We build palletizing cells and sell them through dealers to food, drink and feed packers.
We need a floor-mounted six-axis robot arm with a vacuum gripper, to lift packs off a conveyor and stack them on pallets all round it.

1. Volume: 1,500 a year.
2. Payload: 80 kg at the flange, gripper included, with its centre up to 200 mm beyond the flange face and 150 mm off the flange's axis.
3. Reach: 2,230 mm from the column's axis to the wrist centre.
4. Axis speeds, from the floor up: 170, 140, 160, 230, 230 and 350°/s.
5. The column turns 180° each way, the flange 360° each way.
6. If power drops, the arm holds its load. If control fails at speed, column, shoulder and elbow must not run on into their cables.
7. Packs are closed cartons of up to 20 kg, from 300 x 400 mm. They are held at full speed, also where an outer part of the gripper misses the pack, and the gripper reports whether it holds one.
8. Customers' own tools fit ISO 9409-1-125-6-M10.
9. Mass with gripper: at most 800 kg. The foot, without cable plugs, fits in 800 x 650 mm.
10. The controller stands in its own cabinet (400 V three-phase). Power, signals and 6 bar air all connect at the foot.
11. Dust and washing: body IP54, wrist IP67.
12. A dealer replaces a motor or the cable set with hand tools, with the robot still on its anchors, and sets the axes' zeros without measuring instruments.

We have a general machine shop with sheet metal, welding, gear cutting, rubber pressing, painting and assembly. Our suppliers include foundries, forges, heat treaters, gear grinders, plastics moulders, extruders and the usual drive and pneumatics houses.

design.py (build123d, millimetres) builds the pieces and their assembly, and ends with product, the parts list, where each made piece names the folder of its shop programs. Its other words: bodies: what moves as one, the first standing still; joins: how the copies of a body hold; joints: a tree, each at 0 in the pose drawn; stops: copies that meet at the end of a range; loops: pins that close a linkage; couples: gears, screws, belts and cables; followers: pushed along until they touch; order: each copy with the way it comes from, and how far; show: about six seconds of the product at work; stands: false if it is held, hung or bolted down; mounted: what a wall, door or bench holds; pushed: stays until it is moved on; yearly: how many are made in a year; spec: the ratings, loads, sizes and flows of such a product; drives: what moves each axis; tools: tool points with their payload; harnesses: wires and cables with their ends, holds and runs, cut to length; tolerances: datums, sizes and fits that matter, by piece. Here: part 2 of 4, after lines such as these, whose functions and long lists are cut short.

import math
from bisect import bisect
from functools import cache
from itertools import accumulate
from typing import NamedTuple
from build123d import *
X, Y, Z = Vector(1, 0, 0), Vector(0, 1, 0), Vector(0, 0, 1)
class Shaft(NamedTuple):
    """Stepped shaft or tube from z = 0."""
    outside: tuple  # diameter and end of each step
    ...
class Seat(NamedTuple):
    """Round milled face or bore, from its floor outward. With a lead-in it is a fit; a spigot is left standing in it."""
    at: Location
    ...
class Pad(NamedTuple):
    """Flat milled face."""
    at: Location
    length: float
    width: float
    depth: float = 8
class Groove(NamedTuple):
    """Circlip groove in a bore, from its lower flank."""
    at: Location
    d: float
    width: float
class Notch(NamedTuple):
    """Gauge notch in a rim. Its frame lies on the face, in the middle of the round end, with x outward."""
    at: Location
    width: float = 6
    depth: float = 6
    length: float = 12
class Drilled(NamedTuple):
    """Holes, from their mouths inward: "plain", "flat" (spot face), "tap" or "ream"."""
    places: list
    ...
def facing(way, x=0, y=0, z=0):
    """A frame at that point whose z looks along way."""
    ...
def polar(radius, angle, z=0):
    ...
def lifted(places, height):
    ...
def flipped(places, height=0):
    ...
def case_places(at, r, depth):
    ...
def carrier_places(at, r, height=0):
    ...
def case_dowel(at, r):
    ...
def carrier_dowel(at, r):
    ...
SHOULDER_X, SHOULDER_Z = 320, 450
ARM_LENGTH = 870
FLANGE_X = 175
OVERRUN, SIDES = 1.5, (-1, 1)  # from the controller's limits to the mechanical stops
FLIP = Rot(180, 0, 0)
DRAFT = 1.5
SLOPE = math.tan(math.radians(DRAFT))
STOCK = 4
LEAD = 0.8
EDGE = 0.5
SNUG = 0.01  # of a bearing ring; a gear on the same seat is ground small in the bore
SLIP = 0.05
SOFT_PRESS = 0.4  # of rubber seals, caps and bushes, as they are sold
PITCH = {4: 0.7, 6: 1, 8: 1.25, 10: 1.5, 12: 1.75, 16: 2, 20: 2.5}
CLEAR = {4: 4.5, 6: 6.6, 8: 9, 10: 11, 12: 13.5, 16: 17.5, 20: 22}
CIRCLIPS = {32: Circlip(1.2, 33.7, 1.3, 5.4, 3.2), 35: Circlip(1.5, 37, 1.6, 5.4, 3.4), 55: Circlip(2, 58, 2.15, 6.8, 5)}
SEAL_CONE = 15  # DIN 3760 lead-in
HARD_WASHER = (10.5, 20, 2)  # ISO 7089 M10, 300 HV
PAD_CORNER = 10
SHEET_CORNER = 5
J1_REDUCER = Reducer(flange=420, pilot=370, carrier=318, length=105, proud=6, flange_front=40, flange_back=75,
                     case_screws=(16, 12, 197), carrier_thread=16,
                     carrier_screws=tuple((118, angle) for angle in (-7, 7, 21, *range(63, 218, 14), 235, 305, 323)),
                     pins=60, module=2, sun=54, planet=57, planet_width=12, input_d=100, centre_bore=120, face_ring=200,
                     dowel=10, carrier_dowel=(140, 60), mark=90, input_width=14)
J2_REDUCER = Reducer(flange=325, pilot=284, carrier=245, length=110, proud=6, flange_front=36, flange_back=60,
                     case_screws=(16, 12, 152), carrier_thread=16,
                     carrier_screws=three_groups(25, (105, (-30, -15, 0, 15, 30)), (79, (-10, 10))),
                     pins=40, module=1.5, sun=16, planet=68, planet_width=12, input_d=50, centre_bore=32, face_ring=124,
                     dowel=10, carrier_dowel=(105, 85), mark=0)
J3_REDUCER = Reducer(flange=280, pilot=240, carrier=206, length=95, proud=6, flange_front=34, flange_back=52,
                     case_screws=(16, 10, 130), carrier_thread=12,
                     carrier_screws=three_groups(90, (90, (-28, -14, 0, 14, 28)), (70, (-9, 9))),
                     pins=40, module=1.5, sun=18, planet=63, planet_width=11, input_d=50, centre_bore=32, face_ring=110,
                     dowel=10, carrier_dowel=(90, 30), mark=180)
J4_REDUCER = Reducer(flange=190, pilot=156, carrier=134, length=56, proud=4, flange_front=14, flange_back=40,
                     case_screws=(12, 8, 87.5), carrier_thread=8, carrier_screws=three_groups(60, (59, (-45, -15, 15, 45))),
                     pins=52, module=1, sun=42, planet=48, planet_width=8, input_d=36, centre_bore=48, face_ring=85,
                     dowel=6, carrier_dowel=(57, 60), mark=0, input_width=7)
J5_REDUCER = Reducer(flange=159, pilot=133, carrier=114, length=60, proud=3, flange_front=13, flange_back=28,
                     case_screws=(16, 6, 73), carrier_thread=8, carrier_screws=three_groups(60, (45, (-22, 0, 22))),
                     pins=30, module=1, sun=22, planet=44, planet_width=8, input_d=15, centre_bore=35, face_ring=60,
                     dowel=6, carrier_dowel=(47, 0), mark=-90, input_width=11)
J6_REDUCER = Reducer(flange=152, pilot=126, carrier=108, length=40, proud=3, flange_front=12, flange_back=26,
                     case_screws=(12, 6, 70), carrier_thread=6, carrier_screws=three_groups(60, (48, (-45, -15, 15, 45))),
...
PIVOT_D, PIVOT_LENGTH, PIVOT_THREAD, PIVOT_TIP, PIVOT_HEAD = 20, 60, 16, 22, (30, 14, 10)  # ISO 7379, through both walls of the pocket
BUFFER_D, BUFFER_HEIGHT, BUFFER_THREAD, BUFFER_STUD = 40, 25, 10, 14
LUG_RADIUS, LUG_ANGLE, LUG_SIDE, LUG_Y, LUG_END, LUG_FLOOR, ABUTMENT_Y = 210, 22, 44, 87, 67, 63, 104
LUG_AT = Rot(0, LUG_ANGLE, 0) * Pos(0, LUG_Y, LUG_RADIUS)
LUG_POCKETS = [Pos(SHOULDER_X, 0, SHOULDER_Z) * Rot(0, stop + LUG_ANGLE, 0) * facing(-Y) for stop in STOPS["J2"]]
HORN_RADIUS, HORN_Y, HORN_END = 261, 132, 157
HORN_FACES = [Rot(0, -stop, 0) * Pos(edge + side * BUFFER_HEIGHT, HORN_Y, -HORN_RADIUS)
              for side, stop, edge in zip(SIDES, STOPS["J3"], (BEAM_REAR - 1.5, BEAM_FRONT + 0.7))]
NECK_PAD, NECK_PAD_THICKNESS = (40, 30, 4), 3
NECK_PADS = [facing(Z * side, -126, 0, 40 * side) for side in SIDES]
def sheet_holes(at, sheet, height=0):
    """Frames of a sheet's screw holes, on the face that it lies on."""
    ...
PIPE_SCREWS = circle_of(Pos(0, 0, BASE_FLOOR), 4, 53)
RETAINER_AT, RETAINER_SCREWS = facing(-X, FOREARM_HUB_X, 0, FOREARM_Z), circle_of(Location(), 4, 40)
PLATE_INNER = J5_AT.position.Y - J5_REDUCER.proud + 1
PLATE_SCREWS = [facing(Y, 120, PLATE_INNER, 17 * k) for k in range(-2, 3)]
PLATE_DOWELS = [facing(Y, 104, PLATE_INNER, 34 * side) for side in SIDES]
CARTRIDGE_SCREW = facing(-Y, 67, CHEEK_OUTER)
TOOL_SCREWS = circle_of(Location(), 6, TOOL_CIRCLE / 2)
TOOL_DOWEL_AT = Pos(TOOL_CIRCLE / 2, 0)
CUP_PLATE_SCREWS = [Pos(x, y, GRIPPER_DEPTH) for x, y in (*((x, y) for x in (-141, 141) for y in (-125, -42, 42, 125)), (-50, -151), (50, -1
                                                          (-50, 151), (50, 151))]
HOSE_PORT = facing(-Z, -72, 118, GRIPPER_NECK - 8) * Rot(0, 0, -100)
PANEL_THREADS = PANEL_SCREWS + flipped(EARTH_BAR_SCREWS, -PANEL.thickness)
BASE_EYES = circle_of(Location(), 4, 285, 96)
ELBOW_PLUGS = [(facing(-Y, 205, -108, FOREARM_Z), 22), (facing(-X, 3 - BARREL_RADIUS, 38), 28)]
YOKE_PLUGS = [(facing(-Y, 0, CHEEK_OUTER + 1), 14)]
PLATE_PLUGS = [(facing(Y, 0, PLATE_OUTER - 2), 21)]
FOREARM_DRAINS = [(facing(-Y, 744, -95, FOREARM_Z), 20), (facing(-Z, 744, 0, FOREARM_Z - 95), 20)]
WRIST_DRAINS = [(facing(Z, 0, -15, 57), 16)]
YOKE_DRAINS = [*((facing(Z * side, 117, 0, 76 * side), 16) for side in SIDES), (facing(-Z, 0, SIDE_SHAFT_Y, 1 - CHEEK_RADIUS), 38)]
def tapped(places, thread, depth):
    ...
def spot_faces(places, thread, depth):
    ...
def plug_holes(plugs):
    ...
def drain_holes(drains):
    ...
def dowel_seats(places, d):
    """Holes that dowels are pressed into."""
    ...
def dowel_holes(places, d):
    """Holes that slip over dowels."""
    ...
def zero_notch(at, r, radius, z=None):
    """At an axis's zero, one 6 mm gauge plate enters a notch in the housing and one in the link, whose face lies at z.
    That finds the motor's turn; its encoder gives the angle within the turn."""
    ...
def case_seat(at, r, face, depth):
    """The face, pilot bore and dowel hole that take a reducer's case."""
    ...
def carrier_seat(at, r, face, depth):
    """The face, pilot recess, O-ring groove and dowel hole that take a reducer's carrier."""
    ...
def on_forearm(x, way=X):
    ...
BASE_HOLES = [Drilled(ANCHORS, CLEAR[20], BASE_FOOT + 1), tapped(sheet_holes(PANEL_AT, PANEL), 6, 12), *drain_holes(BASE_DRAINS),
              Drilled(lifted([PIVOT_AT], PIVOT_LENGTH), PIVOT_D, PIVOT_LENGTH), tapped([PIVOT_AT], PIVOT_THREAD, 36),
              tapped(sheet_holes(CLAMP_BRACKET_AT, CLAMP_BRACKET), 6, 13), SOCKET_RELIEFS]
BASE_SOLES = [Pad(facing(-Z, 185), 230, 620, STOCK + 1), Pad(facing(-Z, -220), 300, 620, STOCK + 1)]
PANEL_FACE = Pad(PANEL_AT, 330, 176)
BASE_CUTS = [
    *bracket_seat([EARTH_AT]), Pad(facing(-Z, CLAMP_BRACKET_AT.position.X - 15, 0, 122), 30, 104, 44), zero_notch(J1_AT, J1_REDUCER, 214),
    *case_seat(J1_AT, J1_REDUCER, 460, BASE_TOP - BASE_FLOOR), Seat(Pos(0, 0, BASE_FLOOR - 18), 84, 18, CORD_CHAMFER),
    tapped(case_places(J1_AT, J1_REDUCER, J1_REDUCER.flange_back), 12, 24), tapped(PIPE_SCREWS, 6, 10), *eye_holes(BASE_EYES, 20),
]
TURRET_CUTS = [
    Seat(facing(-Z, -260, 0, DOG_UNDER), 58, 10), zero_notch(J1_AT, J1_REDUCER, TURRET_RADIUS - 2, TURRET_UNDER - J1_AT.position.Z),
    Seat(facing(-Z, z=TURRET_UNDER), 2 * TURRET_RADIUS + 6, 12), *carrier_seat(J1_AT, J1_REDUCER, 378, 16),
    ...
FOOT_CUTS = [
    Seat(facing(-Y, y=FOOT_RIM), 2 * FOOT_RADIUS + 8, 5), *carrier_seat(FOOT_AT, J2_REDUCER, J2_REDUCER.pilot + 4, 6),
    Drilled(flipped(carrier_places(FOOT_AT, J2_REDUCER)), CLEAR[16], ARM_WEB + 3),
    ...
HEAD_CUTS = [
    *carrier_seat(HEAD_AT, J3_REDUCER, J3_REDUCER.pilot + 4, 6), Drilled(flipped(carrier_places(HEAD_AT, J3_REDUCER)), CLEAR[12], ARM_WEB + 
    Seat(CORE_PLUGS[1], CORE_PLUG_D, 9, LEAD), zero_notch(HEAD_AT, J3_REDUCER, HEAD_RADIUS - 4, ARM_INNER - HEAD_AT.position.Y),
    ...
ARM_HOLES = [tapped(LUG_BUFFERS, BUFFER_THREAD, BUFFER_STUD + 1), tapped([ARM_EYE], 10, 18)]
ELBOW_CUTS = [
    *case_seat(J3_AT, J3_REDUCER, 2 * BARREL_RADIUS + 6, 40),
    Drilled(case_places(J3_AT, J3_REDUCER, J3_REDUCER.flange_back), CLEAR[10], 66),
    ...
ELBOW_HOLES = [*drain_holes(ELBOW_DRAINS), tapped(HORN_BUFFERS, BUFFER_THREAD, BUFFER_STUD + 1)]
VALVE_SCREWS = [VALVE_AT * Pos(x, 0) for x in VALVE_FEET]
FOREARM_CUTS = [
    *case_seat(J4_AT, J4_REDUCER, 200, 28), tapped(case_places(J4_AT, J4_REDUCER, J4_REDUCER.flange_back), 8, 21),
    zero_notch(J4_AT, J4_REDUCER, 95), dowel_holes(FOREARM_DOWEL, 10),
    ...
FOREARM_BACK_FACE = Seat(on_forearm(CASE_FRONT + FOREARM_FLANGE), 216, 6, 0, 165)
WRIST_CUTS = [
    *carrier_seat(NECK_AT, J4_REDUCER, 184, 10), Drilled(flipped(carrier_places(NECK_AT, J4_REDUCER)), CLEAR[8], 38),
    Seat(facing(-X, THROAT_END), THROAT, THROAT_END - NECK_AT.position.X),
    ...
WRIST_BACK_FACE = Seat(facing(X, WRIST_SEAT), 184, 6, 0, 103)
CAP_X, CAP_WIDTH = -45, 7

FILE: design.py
YOKE_CUTS = [
    Pad(facing(X, YOKE_FRONT, -4), 246, 180, 10), *case_seat(J6_AT, J6_REDUCER, 0, YOKE_FRONT - YOKE_FLOOR)[1:],
    tapped(case_places(J6_AT, J6_REDUCER, J6_REDUCER.flange_back), 6, 13), zero_notch(J6_AT, J6_REDUCER, 78),
    Seat(facing(-X, CAP_X, SIDE_SHAFT_Y), 120, 8), Drilled([facing(-X, CAP_X, SIDE_SHAFT_Y)], 50, YOKE_FLOOR + 11 - CAP_X, "flat"),
    Seat(facing(-X, J6_MITRE_SEAT + CARTRIDGE_LENGTH, SIDE_SHAFT_Y), CARTRIDGE_BORE, J6_MITRE_SEAT + CARTRIDGE_LENGTH - CAP_X, LEAD),
    Pad(facing(Y, 114, PLATE_INNER), 64, 124), tapped(PLATE_SCREWS, 8, 18), dowel_seats(PLATE_DOWELS, 10),
    Seat(facing(Y, y=CHEEK_INNER), 100, 7), Seat(facing(Y, y=TRUNNION_STEP), CHEEK_SEAL[1], CHEEK_INNER - TRUNNION_STEP, LEAD),
    Seat(facing(Y, y=TRUNNION_END), BEARINGS["6810"][1] - SNUG, TRUNNION_STEP - TRUNNION_END, EDGE),
    Seat(facing(Y, y=TRUNNION_END - 20), 61, 20),
    tapped([CARTRIDGE_SCREW], 8, 14), *plug_holes(YOKE_PLUGS),
]
PLATE_CUTS = [
    Pad(facing(-Y, 36, PLATE_INNER), 216, 150), *carrier_seat(J5_AT, J5_REDUCER, 0, 0)[1:],
    Drilled(flipped(carrier_places(J5_AT, J5_REDUCER) + PLATE_SCREWS), CLEAR[8], PLATE_OUTER - PLATE_INNER),
    spot_faces(carrier_places(J5_AT, J5_REDUCER, PLATE_WEB) + lifted(PLATE_SCREWS, PLATE_WEB + 2), 8, 12), *plug_holes(PLATE_PLUGS),
    dowel_holes(PLATE_DOWELS, 10), zero_notch(J5_AT, J5_REDUCER, CHEEK_RADIUS - 0.5, 1 - J5_REDUCER.proud),
]
GRIPPER_CUTS = [
    Pad(Pos(0, 0, GRIPPER_DEPTH), GRIPPER_SIZE[0] + 16, GRIPPER_SIZE[1] + 16), tapped(CUP_PLATE_SCREWS, 6, 13),
    Drilled(lifted(TOOL_SCREWS, GRIPPER_WEB + 6), HARD_WASHER[1] + 1.5, 6, "flat"),
    Seat(facing(-Z, z=-5), 96, 6), Seat(FLIP, 180, 5, EDGE, TOOL_PILOT - SLIP), Drilled(flipped(TOOL_SCREWS), CLEAR[10], GRIPPER_WEB + 2),
    Drilled(flipped([TOOL_DOWEL_AT]), TOOL_DOWEL, 8, "ream"),
    Seat(HOSE_PORT, 46, 6), Drilled([HOSE_PORT], HOSE_THREAD, 20, "tap", HOSE_PITCH),
]

# ---------------------------------------------------------------- features


def outline(corners):
    """A closed sketch through corners, each with its radius if it has one."""
    turning = sum(a[0] * b[1] - b[0] * a[1] for a, b in zip(corners, (*corners[1:], corners[0])))
    with BuildSketch() as sketch:
        Polygon(*(corner[:2] for corner in corners[::1 if turning > 0 else -1]), align=None)
        for u, v, *radius in corners:
            if radius:
                fillet(sketch.vertices().sort_by_distance((u, v, 0))[0], radius[0])
    return sketch.sketch


def oblong_corners(length, width, radius, x=0, y=0):
    return [(x + u * length / 2, y + v * width / 2, radius) for u, v in ((-1, -1), (1, -1), (1, 1), (-1, 1))]


def oblong(*sizes, **place):
    return outline(oblong_corners(*sizes, **place))


def slot(length, width, rotation=0):
    with BuildSketch() as sketch:
        SlotOverall(length, width, rotation=rotation)
    return sketch.sketch


def spun(*corners):
    """A solid of revolution about z through corners given by radius and height."""
    profile = Plane.XZ * outline(corners)
    with BuildPart() as part:
        revolve(profile, Axis.Z)
    return part.part


def ring(inner, outer, low, high):
    return spun((inner / 2, low), (outer / 2, low), (outer / 2, high), (inner / 2, high))


def boss(d, height, stock=3):
    """A drafted boss under a face at z = 0, with stock on top."""
    return spun((0, -height), (d / 2 + 0.05 * (height + stock), -height), (d / 2, stock, 2), (0, stock))


def ridged(d, height):
    """Stock on a round face that stands across the parting: it falls away to both sides as draft."""
    edge, eaves = d / 2 + 1, height - (d / 2 + 1) * SLOPE
    return ring(0, d, 0, height) & Plane.YZ * prism(outline(((-edge, 0), (edge, 0), (edge, eaves), (0, height), (-edge, eaves))), -edge,
                                                    edge)


def prism(sketch, low, high, taper=0, edge=0):
    """The sketch drawn from low to high, with draft and a rounded far edge."""
    section = Pos(0, 0, low) * sketch
    with BuildPart() as part:
        extrude(section, high - low, taper=taper)
        if edge:
            fillet(part.faces().sort_by(Axis.Z)[-1 if high > low else 0].edges(), edge)
    return part.part


def slab(sketch, low, high, edge):
    """A cast block with draft both ways from a parting at z = 0."""
    with BuildPart() as part:
        add(prism(sketch, 0, high, DRAFT, edge))
        add(prism(sketch, 0, low, DRAFT, edge))
    return part.part


def side_slab(corners, right, left, edge):
    """The same for an outline in x and z, from y = right to y = left."""
    return Plane.XZ * slab(outline(corners), -left, -right, edge)


def oval(x, y0, y1, high, fullness):
    """The section of a lofted body: 2 is an ellipse, 6 nearly square. Both halves lean in from z = 0."""
    y, half, lean, edges = (y0 + y1) / 2, (y1 - y0) / 2, SLOPE * high, []
    turns = [k * math.pi / 400 for k in range(401)]
    rise = [math.sin(t) ** (2 / fullness) if 0 < k < 400 else 0 for k, t in enumerate(turns)]
    for top in (high, -high):
        fine = [Vector(x, y + (half - lean * r) * math.copysign(abs(math.cos(t)) ** (2 / fullness), math.cos(t)), top * r)
                for t, r in zip(turns, rise)]
        run = [0, *accumulate((b - a).length for a, b in zip(fine, fine[1:]))]
        spots = [(bisect(run, s := run[-1] * k / 12) - 1, s) for k in range(1, 12)]
        points = [fine[0], *(fine[i] + (fine[i + 1] - fine[i]) * ((s - run[i]) / (run[i + 1] - run[i])) for i, s in spots), fine[-1]]
        ways = [Vector(0, -lean, way * top).normalized() * (run[-1] / 12) for way in (1, -1)]
        edges.append(Edge.make_spline(points, ways, parameters=list(range(13)), scale=False))
    return Wire(edges)


def lofted(rows, count=12):
    """A smooth solid along x, through sections at even steps on curves that pass through the rows."""
    rates = [[(v - u) / (b[0] - a[0]) for u, v in zip(a, b)] for a, b in zip(rows, rows[1:])]
    slopes = [rates[0], *([2 * p * q / (p + q) if p * q > 0 else 0 for p, q in zip(a, b)] for a, b in zip(rates, rates[1:])), rates[-1]]
    sections = []
    for step in range(count):
        x = rows[0][0] + step * (rows[-1][0] - rows[0][0]) / (count - 1)
        k = min(bisect([row[0] for row in rows], x), len(rates)) - 1
        h = rows[k + 1][0] - rows[k][0]
        t = (x - rows[k][0]) / h
        sections.append(oval(*((1 + 2 * t) * (1 - t) ** 2 * a + t * (1 - t) ** 2 * h * p + t * t * (3 - 2 * t) * b + t * t * (t - 1) * h * q
                               for a, b, p, q in zip(rows[k], rows[k + 1], slopes[k], slopes[k + 1]))))
    return Solid.make_loft(sections)


def cutters(cut):
    """The metal that a seat, a pad or a set of holes takes away."""
    if isinstance(cut, Pad):
        return [cut.at * prism(oblong(cut.length, cut.width, PAD_CORNER), 0, cut.depth)]
    if isinstance(cut, Groove):
        return [cut.at * ring(0, cut.d, 0, cut.width)]
    if isinstance(cut, Notch):
        return [cut.at * Pos(cut.length / 2, 0) * prism(slot(cut.length + cut.width, cut.width), -cut.depth, 0)]
    r, depth = cut.d / 2, cut.depth
    if isinstance(cut, Seat):
        s, lead = cut.spigot / 2, cut.lead
        if not lead:
            return [cut.at * ring(cut.spigot, cut.d, 0, depth)]
        mouth = ((r, depth), (s - lead, depth), (s, depth - lead)) if s else ((r, depth - lead), (r + lead, depth), (0, depth))
        return [cut.at * spun((s, 0), (r, 0), *mouth)]
    pitch = cut.pitch or PITCH.get(cut.d, 0)
    core, further = {"tap": (r - pitch / 2, 2.5 * pitch), "ream": (round(cut.d) / 2 - 0.1, 1)}.get(cut.kind, (r, 0))
    floor = [(core, -depth), (core, -depth - further)] if further else []
    hole = spun((0, 0), (r, 0), (r, -depth), *floor, (0, -depth - further - (0 if cut.kind == "flat" else 0.6 * core)))
    return [place * hole for place in cut.places]


def blend(part, radius):
    """Rounds the corner between the last feature and the rest."""
    fillet(part.edges(Select.NEW), radius)


def machine(cuts):
    if metal := [cutter for cut in cuts for cutter in cutters(cut)]:
        add(metal, mode=Mode.SUBTRACT)


# ---------------------------------------------------------------- castings


def lever_pocket():
    """The stop lever leans on one knee or the other. The pocket is open below, so that it drains."""
    top, sole = LEVER_BLOCK_TOP - LEVER_AT.position.Z, -STOCK - LEVER_AT.position.Z
    land, knee = (Vector(LEVER_WIDTH / 2, along).rotate(Axis.Z, -LEVER_SWING) for along in (LEVER_KNEE - 20, LEVER_KNEE))
    mouth, heel = knee.X + (top - knee.Y) * math.tan(math.radians(KNEE_RELIEF)), LEVER_WIDTH / 2 + 5
    half = [(heel, sole), (heel, -5, 20), (land.X, land.Y), (knee.X, knee.Y, KNEE_RADIUS), (mouth, top)]
    return prism(outline([*half, *((-u, *rest) for u, *rest in half[::-1])]), -LEVER_PLAY, LEVER_THICKNESS + LEVER_PLAY)


@cache
def base_outside():
    foot = [(*tuple(Vector(x, y).rotate(Axis.Z, 90 * k))[:2], radius) for k in range(4) for x, y, radius in BASE_QUARTER]
    with BuildPart() as part:
        add(prism(outline(foot), -STOCK, BASE_FOOT, 2 * DRAFT, 5))
        add(spun((0, 0), (240, 0), (239, BASE_FOOT + 2), (223, 44, 24), (216, BASE_TOP + STOCK), (0, BASE_TOP + STOCK)))
        add(prism(outline(BASE_BOX), -STOCK, 152, DRAFT, 5))
        add(prism(outline(LEVER_BLOCK), -STOCK, LEVER_BLOCK_TOP, DRAFT, 5))
        add([at * boss(42, 76) for at in BASE_EYES])
        for k in range(4):
            add(Rot(0, 0, 45 + 90 * k) * (prism(outline(BASE_RIB), 10, 150, DRAFT) & spun((0, 0), (350, 0), (350, 20), (205, 140),
                                                                                          (0, 140))))
    return part.part


@cache
def base_cores():
    """The reducer's pocket, the cable room under it with its tunnel to the panel, and the stop lever's pocket"""
    with BuildPart() as room:
        add(spun((0, -40), (194, -40), (197, -STOCK), (192, BASE_FLOOR - 17, 14), (0, BASE_FLOOR - 17)))
        add(prism(oblong(214, 262, 8, x=-227), -40, BASE_FLOOR - 19, DRAFT, 5))
        add(prism(oblong(160, 580, 8), -30, 3, DRAFT, 2))
        add(prism(oblong(110, 70, 8, x=220), -STOCK, -40, 2 * DRAFT))
        add(LEVER_AT * lever_pocket())
        add(prism(oblong(36, 156, 3, x=LEVER_AT.position.X + LEVER_THICKNESS / 2), LEVER_BLOCK_TOP, LEVER_BLOCK_TOP + 20, 2 * DRAFT))
        add(prism(oblong(190, 240, 8, x=-325), 19, 133, DRAFT, 5))
        add(prism(oblong(64, 250, 8, x=PANEL_X - 39), -STOCK, 133, DRAFT))
        add(EARTH_AT * boss(20, 34), mode=Mode.SUBTRACT)
        add(ring(0, 74, 70, BASE_FLOOR + 10))
        add(spun((0, BASE_FLOOR + STOCK), (179, BASE_FLOOR + STOCK, 5), (182, BASE_TOP + STOCK), (178, BASE_TOP + 30), (0, BASE_TOP + 30)))
    return [room.part]


def make_base():
    with BuildPart() as part:
        add(base_outside())
        add(base_cores(), mode=Mode.SUBTRACT)
        for cuts in (BASE_SOLES, BASE_CUTS, [PANEL_FACE], BASE_HOLES):
            machine(cuts)
    return part.part


SHOULDER_AT = facing(Y, SHOULDER_X, 0, SHOULDER_Z)


def lug_pocket(side):
    """The way of the J2 lug, up to the face that its buffer meets. In the chin it is open below."""
    face, outer = LUG_SIDE / 2 + BUFFER_HEIGHT + (DRUM_FACE - LUG_Y) * SLOPE, LUG_RADIUS + 45 + 15 * side
    with BuildSketch() as sketch:
        Circle(outer)
        Circle(DRUM_RADIUS + 1, mode=Mode.SUBTRACT)
        add(outline(((side * face, 0), (side * face, 300), (-side * 70, 300), (-side * 70, 0))), mode=Mode.INTERSECT)
        fillet(sketch.vertices(), 6)
    return prism(sketch.sketch, -DRUM_FACE, -LUG_FLOOR, DRAFT, 3)


def stop_dog():
    """It widens toward its root, and leans less than the lever does."""
    half = [(DOG_HALF + rise * math.tan(math.radians(DOG_TAPER)), DOG_UNDER + rise) for rise in (-5, 95)]
    flanks = outline([*half, *((-y, z) for y, z in half[::-1])])
    with BuildPart() as part:
        add(side_slab(DOG, -half[1][0], half[1][0], 0))
        add(facing(X) * prism(flanks, -300, -150), mode=Mode.INTERSECT)
    return part.part

@cache
def turret_outside():
    with BuildPart() as part:
        add(spun(*TURRET_DISC))
        add(facing(X) * prism(outline(((-250, 211.5), (0, 205.5), (250, 211.5), (250, 190), (-250, 190))), -250, 250), mode=Mode.SUBTRACT)
        add(side_slab(TOWER, TOWER_RIGHT, TOWER_LEFT - 2, 34))
        add(SHOULDER_AT * spun((0, J2_MOTOR_Y - STOCK), (122, J2_MOTOR_Y - STOCK, 5), (126, -16, 8), (DRUM_RADIUS - 1, -16, 12),
                               (DRUM_RADIUS, 0),
                               (DRUM_RADIUS - 3, DRUM_FACE + STOCK), (0, DRUM_FACE + STOCK)))
        blend(part, 10)
        add(Plane.XZ * prism(outline(MOTOR_PAD), 0, STOCK - PAD_SIDE, 1.1))
        add([at * boss(22, 20) for at in sheet_holes(TOP_BRACKET_AT, TOP_BRACKET)])
        blend(part, 3)
        add(TOWER_PAD_AT * prism(oblong(*TOWER_PAD), -5, 0, 30))
        for side, at in zip(SIDES, LUG_POCKETS):
            abutment = outline(((side * 36, 150, 6), (side * 36, 231, 6), (side * 66, 231, 10), (side * 102, 116, 6)))
            add(at * prism(abutment, -40, -ABUTMENT_Y, DRAFT, 2))
            add(at * lug_pocket(side), mode=Mode.SUBTRACT)
        add(stop_dog())
        for at in sheet_holes(TURRET_STRAPS[0], STRAP) + sheet_holes(TRAY_AT, CABLE_TRAY):
            x, y = at.position.X, at.position.Y
            add(Plane.XZ * prism(oblong(20 + y / 22, 38 + y / 22, 7, x, DISC_PAD - 16), 0, -y - 9, 1.1))
        x, y, _ = TURRET_STRAPS[0].position
        add(Plane.XZ * prism(oblong(STRAP_PITCH, 30, 5, x, DISC_PAD - 12), 0, -y - 18, 1.1))
    return part.part


@cache
def turret_cores():
    """The gear room under the tower, the hollow tower, and the J2 reducer's pocket"""
    with BuildPart() as tower:
        add(side_slab(TOWER_ROOM, TOWER_RIGHT + 9, TOWER_LEFT - 13, 19))
        add(SHOULDER_AT * ring(0, 2 * DRUM_RADIUS - 8, -60, 100), mode=Mode.SUBTRACT)
        add(Pos(0, 0, 470) * side_slab(((-52, 0, 24), (148, 0, 24), (148, 110, 24), (-52, 110, 24)), -29, 62, 20))
        add(LUG_POCKETS[0] * prism(oblong(150, 110, 12, 5, 195), -TOWER_LEFT, 7 - LUG_FLOOR, DRAFT, 4), mode=Mode.SUBTRACT)
        add(spun((0, 150), (182, 160), (184, 226, 4), (154, 227), (153, 231), (92, 231, 4), (91, 265, 5), (37, 265), (37, 310), (0, 310)))
        add(Pos(0, J1_MOTOR_Y) * spun((0, 244), (61, 244, 4), (61, J1_MOTOR_Z - 28, 4), (0, J1_MOTOR_Z - 28)))
        add(prism(oblong(50, 60, 5, y=-90), 246, 263))
    drum = spun((0, -100), (48, -100), (52, -28), (78, -28, 8), (84, 2, 8), (134, 2, 12), (138, DRUM_FACE + STOCK), (134, 160), (0, 160))
    return [tower.part, SHOULDER_AT * drum, side_slab(CHIN_POCKET, -95, LUG_FLOOR - 14, 8)]


def make_turret():
    with BuildPart() as part:
        add(turret_outside())
        add(turret_cores(), mode=Mode.SUBTRACT)
        machine(TURRET_CUTS)
    return part.part


def bolt_pocket(inner, outer, spread, depth):
    """One of the three lens-shaped pockets of a hub, along x, from its floor at z = 0."""
    corners = ((inner, -0.55 * spread, 30), (outer - 2, -spread, 15), (outer + 7, -0.36 * spread, 85),
               (outer + 7, 0.36 * spread, 85), (outer - 2, spread, 15), (inner, 0.55 * spread, 30))
    floor = outline([(r * math.cos(math.radians(a)), r * math.sin(math.radians(a)), radius) for r, a, radius in corners])
    return prism(floor, depth, 0, 4, 4)


@cache
def arm_outside():
    with BuildSketch() as side:
        Circle(FOOT_RADIUS)
        with Locations((0, ARM_LENGTH)):
            Circle(HEAD_RADIUS)
        Polygon((BEAM_REAR - 6, 0), (BEAM_FRONT + 12, 0), (BEAM_FRONT - 4, ARM_LENGTH), (BEAM_REAR, ARM_LENGTH), align=None)
        fillet(side.vertices().filter_by_position(Axis.Y, 60, ARM_LENGTH / 2), 220)
        fillet(side.vertices().filter_by_position(Axis.Y, ARM_LENGTH / 2, ARM_LENGTH - 60), 130)
    flank = outline(((ARM_INNER, -200), (FOOT_OUTER, -200), (FOOT_OUTER, 140, 300), (ARM_OUTER, 260, 600), (ARM_OUTER, 1050),
                     (ARM_INNER, 1050)))
    with BuildPart() as part:
        add(Pos(0, ARM_PARTING) * (Plane.XZ * slab(side.sketch, -90, 50, 0)))
        add(facing(X) * prism(flank, -200, 200), mode=Mode.INTERSECT)
        fillet([e for e in part.edges() if e.bounding_box().min.Y > ARM_OUTER - 1 and e.bounding_box().size.Z > 0.1], 18)
        fillet(part.faces().sort_by(Axis.Y)[0].edges(), 5)
        add(facing(Y) * spun((0, 100), (FOOT_RADIUS + 18, 100), (FOOT_RADIUS + 9, ARM_PARTING - 0.5, 6), (0, ARM_PARTING - 0.5)),
            mode=Mode.SUBTRACT)
        add(facing(Y, z=148) * prism(outline(((-200, 0), (200, 0), (200, 100), (-200, 100))), ARM_PARTING - 0.5, 100, -2 * DRAFT),
            mode=Mode.SUBTRACT)
        for at, r, inner, outer, face in ((FOOT_AT, J2_REDUCER, 64, 128, FOOT_OUTER), (HEAD_AT, J3_REDUCER, 58, 110, ARM_OUTER)):
            pocket = bolt_pocket(inner, outer, 53, face - at.position.Y - ARM_WEB)
            add([at * Rot(0, 0, r.carrier_screws[2][1] + 120 * k) * Pos(0, 0, ARM_WEB + 2) * pocket for k in range(3)], mode=Mode.SUBTRACT)
        add([at * boss(20, 28) for at in sheet_holes(COVER_AT, ARM_COVER) + [p for strap in ARM_STRAPS for p in sheet_holes(strap, STRAP)]])
        blend(part, 3)
        add([at * boss(36, 20) for at in ARM_STRAPS])
        blend(part, 3)
        root = ARM_INNER + 2 - LUG_Y
        add(LUG_AT * facing(-Y) * prism(oblong(*[LUG_SIDE + 2 * root * SLOPE] * 2, 3), -root, LUG_Y - LUG_END, DRAFT))
    return part.part


@cache
def arm_cores():
    """The beam is hollow; its core is held through two holes that are plugged"""
    front, rear = BEAM_FRONT - ARM_WALL, BEAM_REAR + ARM_WALL
    room = ((rear - 4, 140, 24), (front + 8, 140, 24), (front - 2, 730, 24), (rear, 730, 24))
    with BuildPart() as core:
        add(Pos(0, ARM_PARTING) * side_slab(room, ARM_INNER + ARM_WALL + 4 - ARM_PARTING, ARM_OUTER - ARM_WALL - ARM_PARTING, 10))
        add(facing(Y) * spun((0, 100), (FOOT_RADIUS + 32, 100), (FOOT_RADIUS + 22, 168, 14), (150, 180), (0, 180)), mode=Mode.SUBTRACT)
        add([at * spun((0, -20), (27, -20), (25, 50), (0, 50)) for at in CORE_PLUGS])
    foot = spun((0, 120), (146, 120), (148, ARM_PARTING), (146, 164, 3), (58, 164, 4), (52, 204, 8), (0, 204))
    head = spun((0, 80), (124, 80), (126, ARM_INNER + 1), (124, 132, 3), (52, 132, 4), (46, 186, 8), (0, 186))
    return [core.part, facing(Y) * foot, facing(Y, z=ARM_LENGTH) * head]


def make_lower_arm():
    with BuildPart() as part:
        add(arm_outside())
        add(arm_cores(), mode=Mode.SUBTRACT)
        machine(FOOT_CUTS + HEAD_CUTS + ARM_HOLES)
    return part.part


def gear_case(*rows):
    """A loft through half sections across the forearm's axis."""
    sections = [on_forearm(x) * outline([*half, *((-y, *rest) for y, *rest in half[-2:0:-1])]) for x, half in rows]
    with BuildPart() as part:
        loft(sections, ruled=True)
    return part.part


def horn_corners():
    """The horn's outline in the parting: each face has grown by its draft."""
    return [((point := (HORN_FACES[k] * Pos(-SIDES[k] * HORN_Y * SLOPE, 0, along)).position).X, point.Z, 8)
            for k, along in ((0, 30), (0, -40), (1, -35), (1, 35))]


@cache
def elbow_outside():
    ends = outline(((CASE_REAR - 6, 0), (CASE_REAR - 3, -125), (CASE_FRONT + 3, -125), (CASE_FRONT + 6, 0), (CASE_FRONT + 3, 125),
                    (CASE_REAR - 3, 125)))
    with BuildPart() as part:
        add(gear_case((CASE_REAR - 7, GEAR_CASE_REAR), (CASE_FRONT + 7, GEAR_CASE_FRONT)))
        add(prism(ends, 80, 380), mode=Mode.INTERSECT)
        add(side_slab(ELBOW_NECK, -24, 78, 11))
        add(facing(Y) * spun((0, J3_MOTOR_Y - STOCK), (117, J3_MOTOR_Y - STOCK, 3), (119, -10, 4), (BARREL_RADIUS - 0.5, -10, 7),
                             (BARREL_RADIUS, 0),
                             (BARREL_RADIUS - 2, BARREL_FACE + STOCK), (0, BARREL_FACE + STOCK)))
        blend(part, 3)
        add(ELBOW_PLUGS[0][0] * boss(26, 12))
        blend(part, 3)
        add(side_slab(horn_corners(), -16, HORN_END, 3))
        top = ELBOW_BRACKET_AT.position
        add(side_slab([(top.X + x, top.Z + z, 5) for x, z in ((-11, -20), (11, -20), (11, 3), (-11, 3))], -30, 30, 3))
    return part.part


@cache
def elbow_cores():
    """The gear room, the J3 reducer's pocket and the pocket in the neck"""
    room = ((0, -74), (90, -72, 42), (91, 14, 40), (36, 112, 26), (0, 113))
    with BuildPart() as gears:
        add(gear_case((CASE_ROOM[0], room), (CASE_ROOM[1], room)))
        add(on_forearm(0) * spun((0, 230), (65, 230), (65, 350), (0, 356)))
    wall = J3_MOTOR_Y + 22
    barrel = spun((0, -95), (48, -95), (52, wall), (84, wall, 8), (90, 14, 6), (113, 14, 10), (116, BARREL_FACE + STOCK), (112, 135), (0, 135))
    return [gears.part, facing(Y) * barrel, Pos(0, -24) * side_slab(NECK_POCKET, -50, 86, 2)]


def make_elbow_housing():
    with BuildPart() as part:
        add(elbow_outside())
        add(elbow_cores(), mode=Mode.SUBTRACT)
        machine(ELBOW_CUTS + ELBOW_HOLES)
    return part.part


@cache
def forearm_outside():
    with BuildPart() as part:
        add(on_forearm(0) * spun(*FOREARM_PROFILE))
        add([on_forearm(CASE_FRONT, -X) * ridged(d, height)
             for d, height in ((210, 5.5), (146, 17.5), (92, CASE_FRONT - FOREARM_HUB_X + 4))])
        add([on_forearm(CASE_FRONT + FOREARM_FLANGE) * ridged(210, 5.5), on_forearm(FOREARM_END) * ridged(192, 5.5)])
        add([at * boss(42, 34) for at in VALVE_SCREWS])
        blend(part, 10)
    return part.part


@cache
def forearm_cores():
    return [on_forearm(0) * spun(*FOREARM_ROOM)]


def make_forearm():
    with BuildPart() as part:
        add(forearm_outside())
        add(forearm_cores(), mode=Mode.SUBTRACT)
        machine([*FOREARM_CUTS, FOREARM_BACK_FACE, *drain_holes(FOREARM_DRAINS)])
    return part.part


@cache
def wrist_outside():
    back = NECK_AT.position.X - J4_REDUCER.proud + 1
    with BuildPart() as part:
        add(facing(X) * ring(0, 178, back, WRIST_SEAT))
        add([facing(-X, back) * ridged(178, 5.5), facing(X, WRIST_SEAT) * ridged(178, 5.5)])
        add(lofted(WRIST_NECK))
        add(facing(Y) * spun((0, WRIST_RIGHT), (56, WRIST_RIGHT), (60, 2, 40), (WRIST_RADIUS, 30, 14), (WRIST_RADIUS, WRIST_LEFT),
                             (0, WRIST_LEFT)))
        blend(part, 10)
        add([facing(-Y, y=WRIST_RIGHT) * ridged(d, height) for d, height in ((112, 4.5), (63, WRIST_RIGHT - TRUNNION_END + 4))])
        add(facing(Y, y=WRIST_LEFT) * ridged(2 * WRIST_RADIUS, 5))
        pad = NECK_PADS[1].position
        add(slab(oblong(NECK_PAD[0] + 8, NECK_PAD[1] + 8, 8, pad.X), -pad.Z - 3, pad.Z + 3, 2))
    return part.part


@cache
def wrist_cores():
    with BuildPart() as core:
        add(facing(X) * spun((0, -275), (32.3, -272), (32.3, -58), (29.5, -52), (29.5, -20), (0, -20)))
        add(facing(Y) * spun((0, -29), (44, -29, 6), (46, 20, 20), (55, 38, 6), (62, 58, 6), (62, 133), (0, 137)))
    return [core.part]


def make_wrist_body():
    with BuildPart() as part:
        add(wrist_outside())
        add(wrist_cores(), mode=Mode.SUBTRACT)
        machine([*WRIST_CUTS, WRIST_BACK_FACE, *drain_holes(WRIST_DRAINS)])
    return part.part


def cheek_sketch(front, half):
    """Round about the J5 axis, and straight from there to the front."""
    with BuildSketch() as sketch:
        Circle(CHEEK_RADIUS)
        add(outline(((0, -CHEEK_RADIUS), (40, -CHEEK_RADIUS, 150), (front, -half, 14), (front, half, 14), (40, CHEEK_RADIUS, 150),
                     (0, CHEEK_RADIUS))))
    return sketch.sketch


@cache
def yoke_outside():
    inner = CHEEK_INNER - 1
    flanks = outline(((CHEEK_OUTER, 0), (CHEEK_OUTER + 6, -70), (inner - 2, -70), (inner, 0), (inner - 2, 70), (CHEEK_OUTER + 6, 70)))
    ends = outline(((YOKE_BACK + 0.2, 0), (YOKE_BACK + 3, -100), (YOKE_FRONT + 3, -100), (YOKE_FRONT + 6, 0), (YOKE_FRONT + 3, 100),
                    (YOKE_BACK + 3, 100)))
    with BuildPart() as part:
        add(facing(Y) * prism(cheek_sketch(YOKE_FRONT - 2, 46), CHEEK_OUTER - 1, inner + 1))
        fillet(part.faces().sort_by(Axis.Y)[0].edges(), 13)
        add(facing(X) * prism(flanks, -70, 150), mode=Mode.INTERSECT)
        add(facing(-X, 150, SIDE_SHAFT_Y) * ridged(200, 155 - CAP_X), mode=Mode.INTERSECT)
        add(lofted(YOKE_BLOCK) & facing(Y) * prism(ends, -130, 100))
        add(slab(oblong(45, 68, 6, 115.5, PLATE_INNER - 30), -46, 46, 4))
        add(facing(Y) * spun((0, inner - 8), (43, inner - 8), (43, CHEEK_INNER + 2.5), (0, CHEEK_INNER + 5)))
    return part.part


@cache
def yoke_cores():
    with BuildPart() as core:
        add(facing(X, y=SIDE_SHAFT_Y) * spun((0, -112), (22, -110), (22, YOKE_FLOOR + 8), (0, YOKE_FLOOR + 8)))
        add(facing(Y) * spun((0, SIDE_SHAFT_Y + 8), (25, SIDE_SHAFT_Y + 8), (25, 0), (0, 2)))
    return [core.part, facing(X) * spun((0, YOKE_FLOOR + 3), (59, YOKE_FLOOR + 3, 4), (59, 185), (0, 189))]


def make_yoke():
    with BuildPart() as part:
        add(yoke_outside())
        add(yoke_cores(), mode=Mode.SUBTRACT)
        machine(YOKE_CUTS + drain_holes(YOKE_DRAINS))
    return part.part


@cache
def side_plate_outside():
    return facing(Y) * prism(cheek_sketch(YOKE_FRONT - 1, 48), PLATE_INNER - 3, PLATE_OUTER, 2 * DRAFT, 6)


def make_side_plate():
    with BuildPart() as part:
        add(side_plate_outside())
        machine(PLATE_CUTS)
    return part.part


@cache
def gripper_outside():
    with BuildPart() as part:
        add(prism(oblong(*GRIPPER_SIZE, GRIPPER_CORNER), GRIPPER_DEPTH + 3, GRIPPER_NECK, 2, 10))
        add(spun((0, -8), (43, -8), (44, -3), (82, -3, 3), (85, GRIPPER_NECK + 4), (0, GRIPPER_NECK + 4)))
        blend(part, 8)
        add(HOSE_PORT * boss(38, 12))
        blend(part, 3)
    return part.part


@cache
def gripper_room():
    """The vacuum chamber, with a rib for each screw of the cup plate"""
    length, width = (size - 2 * GRIPPER_WALL for size in GRIPPER_SIZE)
    with BuildPart() as room:
        add(prism(oblong(length, width, 20), GRIPPER_DEPTH + 4, GRIPPER_NECK + GRIPPER_WALL, 2, 5))
        add([at * spun((0, -90), (11, -90), (7.5, 5), (0, 5)) for at in CUP_PLATE_SCREWS], mode=Mode.SUBTRACT)
        add(prism(oblong(length + 50, width + 50, 30), GRIPPER_DEPTH + 3, GRIPPER_DEPTH + 30, 4))
        add(spun((0, GRIPPER_WEB + 2), (75, GRIPPER_WEB + 2, 3), (78, GRIPPER_NECK + 12), (0, GRIPPER_NECK + 12)))
    return room.part


def make_gripper_body():
    with BuildPart() as part:
        add(gripper_outside())
        add(gripper_room(), mode=Mode.SUBTRACT)
        machine(GRIPPER_CUTS)
    return part.part


# ---------------------------------------------------------------- gears and shafts


def gear_sketch(module, teeth, addendum=1, backlash=BACKLASH):
    """Involute teeth, 20 degrees, with a tooth on +x."""
    pitch = module * teeth / 2
    base, tip, root = pitch * math.cos(math.radians(20)), pitch + addendum * module, pitch - 1.25 * module
    unrolled = lambda r: math.tan(a := math.acos(min(base / r, 1))) - a
    half = lambda r: (math.pi * module / 2 - backlash) / (2 * pitch) + unrolled(pitch) - unrolled(r)
    spot = lambda r, k, side: Vector(r, 0).rotate(Axis.Z, 360 * k / teeth + side * math.degrees(half(r)))
    start, edges = max(base, root), []
    for k in range(teeth):
        for side in (-1, 1):
            edges.append(Edge.make_three_point_arc(*(spot(r, k, side) for r in (start, (start + tip) / 2, tip))))
            if start > root:
                edges.append(Edge.make_line(spot(root, k, side), spot(start, k, side)))
        edges += [Edge.make_line(spot(tip, k, -1), spot(tip, k, 1)), Edge.make_line(spot(root, k, 1), spot(root, k + 1, -1))]
    return Face(Wire(edges))


def plug_sketch(splines):
    return gear_sketch(splines.module, splines.teeth, 1, SPLINE_PLAY)


def socket_sketch(splines):
    return gear_sketch(splines.module, splines.teeth, 1.2, 0)


def key_height(width):
    """How far a parallel key stands out of its shaft."""
    return min(width / 2, 3)


def keyway_reach(bore, width):
    return bore / 2 + key_height(width) + 0.2


def hub_keyway(bore, width, low, high):
    reach = keyway_reach(bore, width)
    return Pos(0, -width / 2, low) * Solid.make_box(reach, width, high - low)


def key_shape(width, length, middle, floor, height):
    """A round-ended key, or its seat, along z on the +x side of a shaft."""
    return facing(X, z=middle) * prism(slot(length, width, 90), floor, floor + height)


def stepped(steps, start, sign):
    """Corners of turned steps, with a lead-in on each edge: sign is 1 outside and -1 in a bore."""
    corners = []
    for k, (d, end) in enumerate(steps):
        before, after = (sign * (d - steps[n][0]) / 2 if 0 <= n < len(steps) else d for n in (k - 1, k + 1))
        r, lead = d / 2, d / 2 - sign * EDGE
        corners += [(lead, start), (r, start + EDGE)] if d and before > 2 * EDGE + 0.1 else [(r, start)]
        corners += [(r, end - EDGE), (lead, end)] if d and after > 2 * EDGE + 0.1 else [(r, end)]
        start = end
    return corners


def shaft_corners(shaft, start=0):
    """Corners of the outside and of the bore, with the longer lead-ins of splines and seals."""
    (first, _), (last, end) = shaft.outside[0], shaft.outside[-1]
    outside, inside = stepped(shaft.outside, start, 1), stepped(shaft.inside or ((0, end),), start, -1)
    if shaft.plug:
        outside[:2] = (first / 2 - SPLINE_LEAD, start), (first / 2, start + 2 * SPLINE_LEAD)
    if shaft.socket:
        inside[-2:] = (shaft.socket.bore / 2, end - SPLINE_LEAD), (shaft.socket.bore / 2 + SPLINE_LEAD, end)
    if shaft.cone:
        outside[-2:] = (last / 2, end - (last - shaft.cone) / 2 / math.tan(math.radians(SEAL_CONE))), (shaft.cone / 2, end)
    return outside, inside


def necks(shaft):
    """The room behind a splined plug where the hob runs out: diameter, from and to."""
    s = shaft.plug
    return [(round(s.bore - 0.8 * s.module, 1), s.plug, s.plug + HOB_ROOM)] if s else []


def undercuts(shaft):
    """Grooves in the bore, with the one behind a splined socket where the broach's chips break."""
    s, end = shaft.socket, shaft.outside[-1][1]
    return [(round(s.tip + s.module, 1), end - s.socket - CHIP_ROOM, end - s.socket)] if s else shaft.grooves


def end_holes(shaft):
    at = facing(Z, z=shaft.outside[-1][1]) if shaft.tapped > 0 else facing(-Z)
    return [tapped([at], 4, 11)] if shaft.tapped else []


def turned(shaft, start=0):
    outside, inside = shaft_corners(shaft, start)
    with BuildPart() as part:
        add(spun(*outside, *inside[::-1]))
        for d, low, high in necks(shaft):
            add(ring(d, 2 * d, low, high), mode=Mode.SUBTRACT)
        for d, low, high in undercuts(shaft):
            add(ring(0, d, low, high), mode=Mode.SUBTRACT)
    return part.part


def spur_blank(g):
    rim = ((g.hub, g.length - g.width),) * bool(g.hub) + ((g.module * (g.teeth + 2), g.length),)
    if not g.recess:
        return Shaft(rim, ((g.bore, g.length),))
    floor, clip = g.length - g.recess[1], CIRCLIPS.get(round(g.recess[0]))
    grooves = ((clip.groove, floor + g.clipped, floor + g.clipped + clip.slot),) if g.clipped else ()
    return Shaft(rim, ((g.bore, floor), (g.recess[0], g.length)), grooves=grooves)


def spur_gear(g):
    blank, teeth = turned(spur_blank(g)), prism(gear_sketch(g.module, g.teeth), -1, g.length + 1)
    with BuildPart() as part:
        add(blank)
        add(teeth, mode=Mode.INTERSECT)
        add(hub_keyway(g.bore, g.key, 0, g.length), mode=Mode.SUBTRACT)
    return part.part


def mitre_cone(g):
    return MITRE_MODULE * g.teeth / math.sqrt(2)


def on_cone(distance, height):
    """Radius and z of a point that far from the apex along the pitch cone and that high above it."""
    return (distance + height) / math.sqrt(2), (distance - height) / math.sqrt(2)


def mitre_flank(g):
    """Points on one flank of a gap at the heel, from root to tip; the gap is centred on +x."""
    cone = mitre_cone(g)
    base = cone * math.cos(math.radians(20))
    unrolled = lambda r: math.tan(a := math.acos(min(base / r, 1))) - a
    points = []
    for height in (-MITRE_DEDENDUM, -1.4, -0.5, 0.4, 1.3, MITRE_ADDENDUM + 0.2):
        half = (math.pi * MITRE_MODULE / 2 + BACKLASH) / (2 * cone) + unrolled(cone + height) - unrolled(cone)
        r, z = on_cone(cone, height)
        points.append(Vector(r, 0, z).rotate(Axis.Z, math.degrees(half) * math.sqrt(2)))
    return points


def mitre_blank(g):
    """Outer and inner corners of the turned blank, from the toothed end to the back."""
    cone = mitre_cone(g)
    toe = (cone - g.face) / cone
    front, heel = on_cone(cone - g.face, -toe * (MITRE_DEDENDUM + 0.6)), on_cone(cone, -MITRE_DEDENDUM - 1)
    steps = ((g.hub, g.back), *(((g.journal[0], g.back + g.journal[1]),) if g.journal else ()))
    bore = (*((g.recess,) if g.recess else ()), (g.bore, steps[-1][1]))
    outside = [front, on_cone(cone - g.face, toe * MITRE_ADDENDUM), on_cone(cone, MITRE_ADDENDUM), heel, (g.hub / 2, heel[1]),
               *stepped(steps, heel[1], 1)[2:]]
    return outside, stepped(bore, front[1], -1)


def mitre_gear(g):
    outside, inside = mitre_blank(g)
    flank = [point / point.Z for point in mitre_flank(g)]
    across = [*flank, Vector(flank[-1].X * 1.05, 0, 1), *(Vector(p.X, -p.Y, 1) for p in flank[::-1])]
    gap = Solid.make_loft([Wire.make_polygon([p * z for p in across]) for z in (outside[1][1] - 1, outside[3][1] + 1)], True)
    with BuildPart() as part:
        add(spun(*outside, *inside[::-1]))
        add([Rot(0, 0, (k + 0.5) * 360 / g.teeth) * gap for k in range(g.teeth)], mode=Mode.SUBTRACT)
        add(hub_keyway(g.bore, g.key, 0, inside[-1][1]), mode=Mode.SUBTRACT)
    return part.part


def keyed_shaft(shaft):
    with BuildPart() as part:
        add(turned(shaft))
        for keyway in shaft.keyways:
            add(key_shape(*keyway, 12), mode=Mode.SUBTRACT)
        if s := shaft.plug:
            add(ring(0, s.tip + 2, 0, s.plug) - prism(plug_sketch(s), 0, s.plug), mode=Mode.SUBTRACT)
        if s := shaft.socket:
            add(prism(socket_sketch(s), shaft.outside[-1][1] - s.socket, shaft.outside[-1][1]), mode=Mode.SUBTRACT)
        machine(end_holes(shaft))
    return part.part


def make_j1_pinion():
    return spur_gear(J1_PINION)


def make_centre_gear():
    return spur_gear(CENTRE_GEAR)


def make_j4_pinion():
    return spur_gear(J4_PINION)


def make_j5_pinion():
    return spur_gear(J5_PINION)


def make_j6_pinion():
    return spur_gear(J6_PINION)


def make_j4_wheel():
    return spur_gear(J4_WHEEL)


def make_j5_wheel():
    return spur_gear(J5_WHEEL)


def make_j6_wheel():
    return spur_gear(J6_WHEEL)


def make_flange_wheel():
    return spur_gear(FLANGE_WHEEL)


def make_j5_mitre():
    return mitre_gear(J5_MITRE)


def make_j5_mitre_pinion():
    return mitre_gear(J5_MITRE_PINION)


def make_j6_mitre():
    return mitre_gear(J6_MITRE)


def make_j4_tube():
    return keyed_shaft(J4_TUBE)


def make_j5_tube():
    return keyed_shaft(J5_TUBE)


def make_j6_rod():
    return keyed_shaft(J6_ROD)


def make_j5_wrist_shaft():
    return keyed_shaft(J5_STUB)


def make_j6_wrist_shaft():
    return keyed_shaft(J6_STUB)


def make_cross_shaft():
    return keyed_shaft(CROSS_SHAFT)

def make_side_shaft():
    end = SIDE_SHAFT.outside[-1][1]
    with BuildPart() as part:
        add(keyed_shaft(SIDE_SHAFT))
        add(prism(gear_sketch(FLANGE_WHEEL.module, SIDE_TEETH), -1, end + 1), mode=Mode.INTERSECT)
    return part.part


def make_cartridge():
    return keyed_shaft(CARTRIDGE)


def make_bearing_spacer():
    return keyed_shaft(BEARING_SPACER)


def make_neck_sleeve():
    return keyed_shaft(NECK_SLEEVE)


PIPE_AT = Pos(0, 0, BASE_FLOOR - CABLE_PIPE.outside[0][1])
PIPE_CUTS = [Drilled(flipped([PIPE_AT.inverse() * at for at in PIPE_SCREWS]), CLEAR[6], PIPE_FLANGE)]


def make_cable_pipe():
    with BuildPart() as part:
        add(turned(CABLE_PIPE))
        machine(PIPE_CUTS)
    return part.part


TOOL_SKIRT = J6_REDUCER.proud - 1
TOOL_LENGTH = FLANGE_X - J6_AT.position.X + TOOL_SKIRT
TOOL_FLANGE = Shaft(((TOOL_D, TOOL_LENGTH),), ((J6_REDUCER.carrier, TOOL_SKIRT), (0, TOOL_LENGTH - TOOL_PILOT_DEPTH),
                                               (TOOL_PILOT, TOOL_LENGTH)))
TOOL_CUTS = [
    *carrier_seat(Pos(0, 0, TOOL_SKIRT), J6_REDUCER, 0, 0)[2:], zero_notch(Location(), J6_REDUCER, TOOL_D / 2 - 2, 0),
    spot_faces(carrier_places(Pos(0, 0, TOOL_SKIRT + TOOL_WEB), J6_REDUCER), 6, TOOL_LENGTH - TOOL_SKIRT - TOOL_WEB),
    Drilled(carrier_places(Pos(0, 0, TOOL_SKIRT + TOOL_WEB), J6_REDUCER), CLEAR[6], TOOL_WEB + 0.5),
    tapped(lifted(TOOL_SCREWS, TOOL_LENGTH), 10, TOOL_LENGTH + 3), Drilled(lifted([TOOL_DOWEL_AT], TOOL_LENGTH), TOOL_DOWEL, 10, "ream"),
]


def make_tool_flange():
    with BuildPart() as part:
        add(turned(TOOL_FLANGE))
        machine(TOOL_CUTS)
    return part.part


# ---------------------------------------------------------------- sheet pieces


def legs(sheet):
    """The start of each leg and the way that it runs."""
    points = [Vector(x, 0, z) for x, z in sheet.path]
    return [(a, (b - a).normalized()) for a, b in zip(points, points[1:])]


def bent(sheet):
    t, (y0, y1) = sheet.thickness, sheet.span
    ways = [way for _, way in legs(sheet)]
    under, over = [], []
    for (x, z), a, b in zip(sheet.path, (ways[0], *ways), (*ways, ways[-1])):
        up, turn = (a.cross(Y) + b.cross(Y)) * t / (1 + a.dot(b)), round(a.cross(Y).dot(b))
        under.append((x, z, t * (3 + turn) / 2) if turn else (x, z))
        over.append((x + up.X, z + up.Z, t * (3 - turn) / 2) if turn else (x + up.X, z + up.Z))
    faces = [Plane(start, x_dir=way, z_dir=way.cross(Y)) for start, way in legs(sheet)]
    with BuildPart() as part:
        add(Plane.XZ * prism(outline(under + over[::-1]), -y1, -y0))
        ends = [Vector((under[k][0] + over[k][0]) / 2, y, (under[k][1] + over[k][1]) / 2) for k in (0, -1) for y in sheet.span]
        fillet([edge for edge in part.edges() if any((edge.center() - end).length < 0.01 for end in ends)], SHEET_CORNER)
        if sheet.corner:
            add(faces[0] * prism(cut_corner(sheet), -1, t + 1), mode=Mode.SUBTRACT)
        for leg, s, y, d in sheet.holes:
            add(faces[leg] * Pos(s, y) * ring(0, d, -1, t + 1), mode=Mode.SUBTRACT)
        for leg, s, y, length, width in sheet.windows:
            add(faces[leg] * prism(oblong(length, width, window_corner(length, width), s, y), -1, t + 1), mode=Mode.SUBTRACT)
    return part.part


def cut_corner(sheet):
    edge = sheet.span[0] - 1
    return outline(((-1, edge), (sheet.corner[0], edge), (-1, edge + sheet.corner[1])))


def window_corner(length, width):
    return min(SHEET_CORNER, 0.4 * length, 0.4 * width)


def make_cable_strap():
    return bent(STRAP)


def make_strap_liner():  # its pip holds it in the strap; the knife slit along its foot, by which it opens round the bundle, is left out
    r, half, grip = SLEEVE / 2, LINER_LENGTH / 2, LINER_GRIP / 2
    mouth = r + LINER_FLARE - math.sqrt(LINER_FLARE ** 2 - (half - grip) ** 2)
    block = oblong(LINER, LINER + SOFT_PRESS, STRAP.thickness, y=(LINER + SOFT_PRESS) / 2)
    with BuildPart() as part:
        add(Plane.XZ * prism(block, -half, half))
        add(spun((0, LINER), (LINER_PIP / 2 - 0.2, LINER), (LINER_PIP / 2 - 0.2, LINER + 3, 0.8), (0, LINER + 3)))
        with BuildSketch(Plane.XY.offset(LINER / 2)):
            with BuildLine():
                Polyline((mouth, -half), (0, -half), (0, half), (mouth, half))
                Line((r, -grip), (r, grip))
                for side in SIDES:
                    TangentArc((r, side * grip), (mouth, side * half), tangent=(0, side))
            make_face()
        revolve(axis=Axis((0, 0, LINER / 2), Y), mode=Mode.SUBTRACT)
        fillet([edge for edge in part.edges().filter_by(GeomType.CIRCLE) if abs(edge.radius - mouth) < 0.01], 2)
    return part.part


def make_top_bracket():
    return bent(TOP_BRACKET)


def make_clamp_bracket():
    return bent(CLAMP_BRACKET)


def make_cable_tray():
    return bent(CABLE_TRAY)


def make_arm_cover():
    return bent(ARM_COVER)


def make_tie_bracket():
    return bent(TIE_BRACKET)


def make_elbow_bracket():
    return bent(ELBOW_BRACKET)


def make_connector_panel():
    with BuildPart() as part:
        add(bent(PANEL))
        machine([Drilled(PANEL_THREADS, 4, PANEL.thickness, "flat")])
    return part.part


def make_elbow_plate():
    return bent(ELBOW_PLATE)


def make_bearing_retainer():
    with BuildPart() as part:
        add(make_washer(RETAINER))
        with Locations(*RETAINER_SCREWS):
            Hole(CLEAR[4] / 2)
    return part.part


LEVER_HOLES = [Drilled([Pos(0, 0, LEVER_THICKNESS)], PIVOT_D + 0.25, LEVER_THICKNESS + 1)]


def lever_blank():
    half = LEVER_WIDTH / 2
    with BuildSketch() as sketch:
        Circle(half)
        add(outline(((-half, 0), (half, 0), (half, LEVER_LENGTH, SHEET_CORNER), (-half, LEVER_LENGTH, SHEET_CORNER))))
    return prism(sketch.sketch, 0, LEVER_THICKNESS)


def make_stop_lever():  # it bends to take up a crash, and is then replaced
    with BuildPart() as part:
        add(lever_blank())
        machine(LEVER_HOLES)
    return part.part


CUP_PLATE_HOLES = [Drilled(lifted(CUP_PLATE_SCREWS, CUP_PLATE - GRIPPER_DEPTH), CLEAR[6], CUP_PLATE + 1),
                   tapped([Pos(*spot, CUP_PLATE) for spot in CUP_SPOTS], CUP_THREAD, CUP_PLATE + 4)]


def cup_plate_blank():
    return prism(oblong(*GRIPPER_SIZE, GRIPPER_CORNER), 0, CUP_PLATE)


def make_cup_plate():
    with BuildPart() as part:
        add(cup_plate_blank())
        machine(CUP_PLATE_HOLES)
    return part.part


def make_gripper_gasket():
    with BuildPart() as part:
        add(prism(oblong(*GRIPPER_SIZE, GRIPPER_CORNER), 0, GASKET))
        add(prism(oblong(*GASKET_WINDOW), 0, GASKET), mode=Mode.SUBTRACT)
        with Locations(*lifted(CUP_PLATE_SCREWS, -GRIPPER_DEPTH)):
            Hole(CLEAR[6] / 2)
    return part.part


# ---------------------------------------------------------------- bought: reducers


def eccentricity(r):
    return round(0.6 * PIN_CIRCLE * r.pilot / r.pins, 1)


def pin_radius(r):
    return round(1.5 * PIN_CIRCLE * r.pilot / r.pins, 1)


def cam_radius(r):
    return round(0.37 * r.crank_radius)


def layer(r, parts):
    return -parts[1] * r.length, -parts[0] * r.length


@cache
def make_reducer_case(r):
    """The case with its flange and its ring of pins."""
    bore, thread = 2 * PIN_CIRCLE * r.pilot, r.case_screws[1]
    end, pilot = -CASE_END * r.length, r.pilot / 2 - SLIP / 2
    pins = (BEARING_LAYERS[0][1], BEARING_LAYERS[1][0])
    with BuildPart() as part:
        add(spun((bore / 2, -r.proud), (pilot, -r.proud), (pilot, -r.flange_front), (r.flange / 2, -r.flange_front, 1),
                 (r.flange / 2, -r.flange_back, 1),
                 (pilot, -r.flange_back), (pilot, end + LEAD), (pilot - LEAD, end), (bore / 2, end)))
        add([polar(bore / 2, 360 * k / r.pins) * ring(0, 2 * pin_radius(r), *layer(r, pins)) for k in range(r.pins)])
        machine([Drilled(case_places(Location(), r, r.flange_front), thread if r == J3_REDUCER else CLEAR[thread],
                         r.flange_back - r.flange_front, "flat"), dowel_holes(case_dowel(Location(), r), r.dowel)])
    return part.part


def carrier_thread_depth(r):
    return min(23, round(0.3 * r.length))


@cache
def make_reducer_carrier(r):
    """Output flange and support flange, joined by three posts."""
    (front, inner), (rear, lip) = ((-part * r.length for part in pair) for pair in BEARING_LAYERS)
    race, bore, edge = RACE_CIRCLE * r.pilot, r.centre_bore / 2, r.carrier / 2 - SLIP / 2
    with BuildPart() as part:
        add(spun((bore, 0), (edge - EDGE, 0), (edge, -EDGE), (edge, front), (race, front), (race, inner), (bore, inner)))
        add(spun((bore, rear), (race, rear), (race, lip), (edge, lip), (edge, -r.length), (bore, -r.length)))
        for k in range(3):
            add(polar(r.crank_radius, 60 + 120 * k) * ring(0, 2 * (cam_radius(r) - eccentricity(r) - 0.4), rear, inner))
            add(polar(r.crank_radius, 120 * k) * ring(0, cam_radius(r), -r.length, inner + 0.05 * r.length), mode=Mode.SUBTRACT)
        machine([Drilled(carrier_places(Location(), r), r.carrier_thread, carrier_thread_depth(r), "flat"),
                 dowel_seats(carrier_dowel(Location(), r), r.dowel)])
    return part.part


@cache
def make_reducer_disc(r):
    """A cycloidal disc with one lobe fewer than the case has pins."""
    circle, e, count = PIN_CIRCLE * r.pilot, eccentricity(r), 8 * (r.pins - 1)
    points = []
    for k in range(count):
        slow, fast = (X.rotate(Axis.Z, turns * 360 * k / count) for turns in (1, r.pins))
        points.append(slow * circle - fast * e - (slow * circle - fast * e * r.pins).normalized() * (pin_radius(r) + 0.2))
    lobes = Face(Wire([Edge.make_three_point_arc(points[k - 1], points[k], points[k + 1]) for k in range(0, count, 2)]))
    low, high = layer(r, DISC_LAYERS[0])
    with BuildPart() as part:
        extrude(lobes, high - low, dir=Z)
        Hole(r.centre_bore / 2)
        with PolarLocations(r.crank_radius, 6):
            Hole(cam_radius(r))
    return part.part


def planet_layer(r):
    return -r.length - 1 - r.planet_width, -r.length - 1


@cache
def make_reducer_crank(r):
    """A crankshaft with two opposed cams and its planet gear."""
    with BuildPart() as part:
        add(prism(gear_sketch(r.module, r.planet), *planet_layer(r)))
        add(ring(0, cam_radius(r) - 2 * SLIP, -r.length - 1, (0.05 - BEARING_LAYERS[0][1]) * r.length - 0.1))
        rear, front = layer(r, (BEARING_LAYERS[0][1], BEARING_LAYERS[1][0]))
        add(ring(0, cam_radius(r) + 4, rear + SLIP, front - SLIP))
        for side, parts in zip((1, -1), DISC_LAYERS):
            add(Pos(side * eccentricity(r), 0) * ring(0, 2 * cam_radius(r) - 2 * SLIP, *layer(r, parts)))
    return part.part


def sun_gear(r):
    return Rot(0, 0, (180 + (180 - r.pins * CASE_TURN[r]) * r.planet) / r.sun) * prism(gear_sketch(r.module, r.sun), *planet_layer(r))


def fitted_key(d, width, length, middle):
    return key_shape(width, length, middle, d / 2 - 2, key_height(width) + 2)


def make_j1_input():
    r, g = J1_REDUCER, CENTRE_GEAR
    with BuildPart() as part:
        add(sun_gear(r))
        add(ring(0, r.input_d, -r.length - 1, CENTRE_GEAR_Z + g.length))
        add(ring(0, r.input_d + 10, 2, CENTRE_GEAR_Z))
        add(fitted_key(r.input_d, g.key, g.length - 2, CENTRE_GEAR_Z + g.length / 2))
        Hole(PIPE_D / 2 + 2)
    return part.part


def make_motor_input(r, motor_z):
    """The input gear that sits on a main motor's shaft."""
    m = MAIN_MOTOR
    start, end = motor_z + SHAFT_SHOULDER, motor_z + m.shaft_length + 0.5
    hub, neck, teeth = r.input_d / 2, r.module * (r.sun - 3) / 2, planet_layer(r)[0]
    with BuildPart() as part:
        add(sun_gear(r))
        add(spun((0, start), (hub, start), (hub, teeth - INPUT_NECK, 1), (neck, teeth - INPUT_NECK, INPUT_FILLET), (neck, teeth), (0, teeth)))
        add([ring(0, m.shaft, start, end), hub_keyway(m.shaft, m.key, start, end)], mode=Mode.SUBTRACT)
        Hole(CLEAR[m.end_thread] / 2, depth=-start)
    return part.part


def make_j4_input():
    r, s, end = J4_REDUCER, J4_SPLINES, J4_STUB_X - J4_AT.position.X
    with BuildPart() as part:
        add(spun((0, end), (s.tip / 2 - SPLINE_LEAD, end), (s.tip / 2 + 1, end + 4), (s.tip / 2 + 1, 0), (0, 0)))
        add(prism(plug_sketch(s), end, end + s.plug), mode=Mode.INTERSECT)
        add(sun_gear(r))
        add(ring(0, r.input_d, end, -2))
        Hole(15.5)
    return part.part
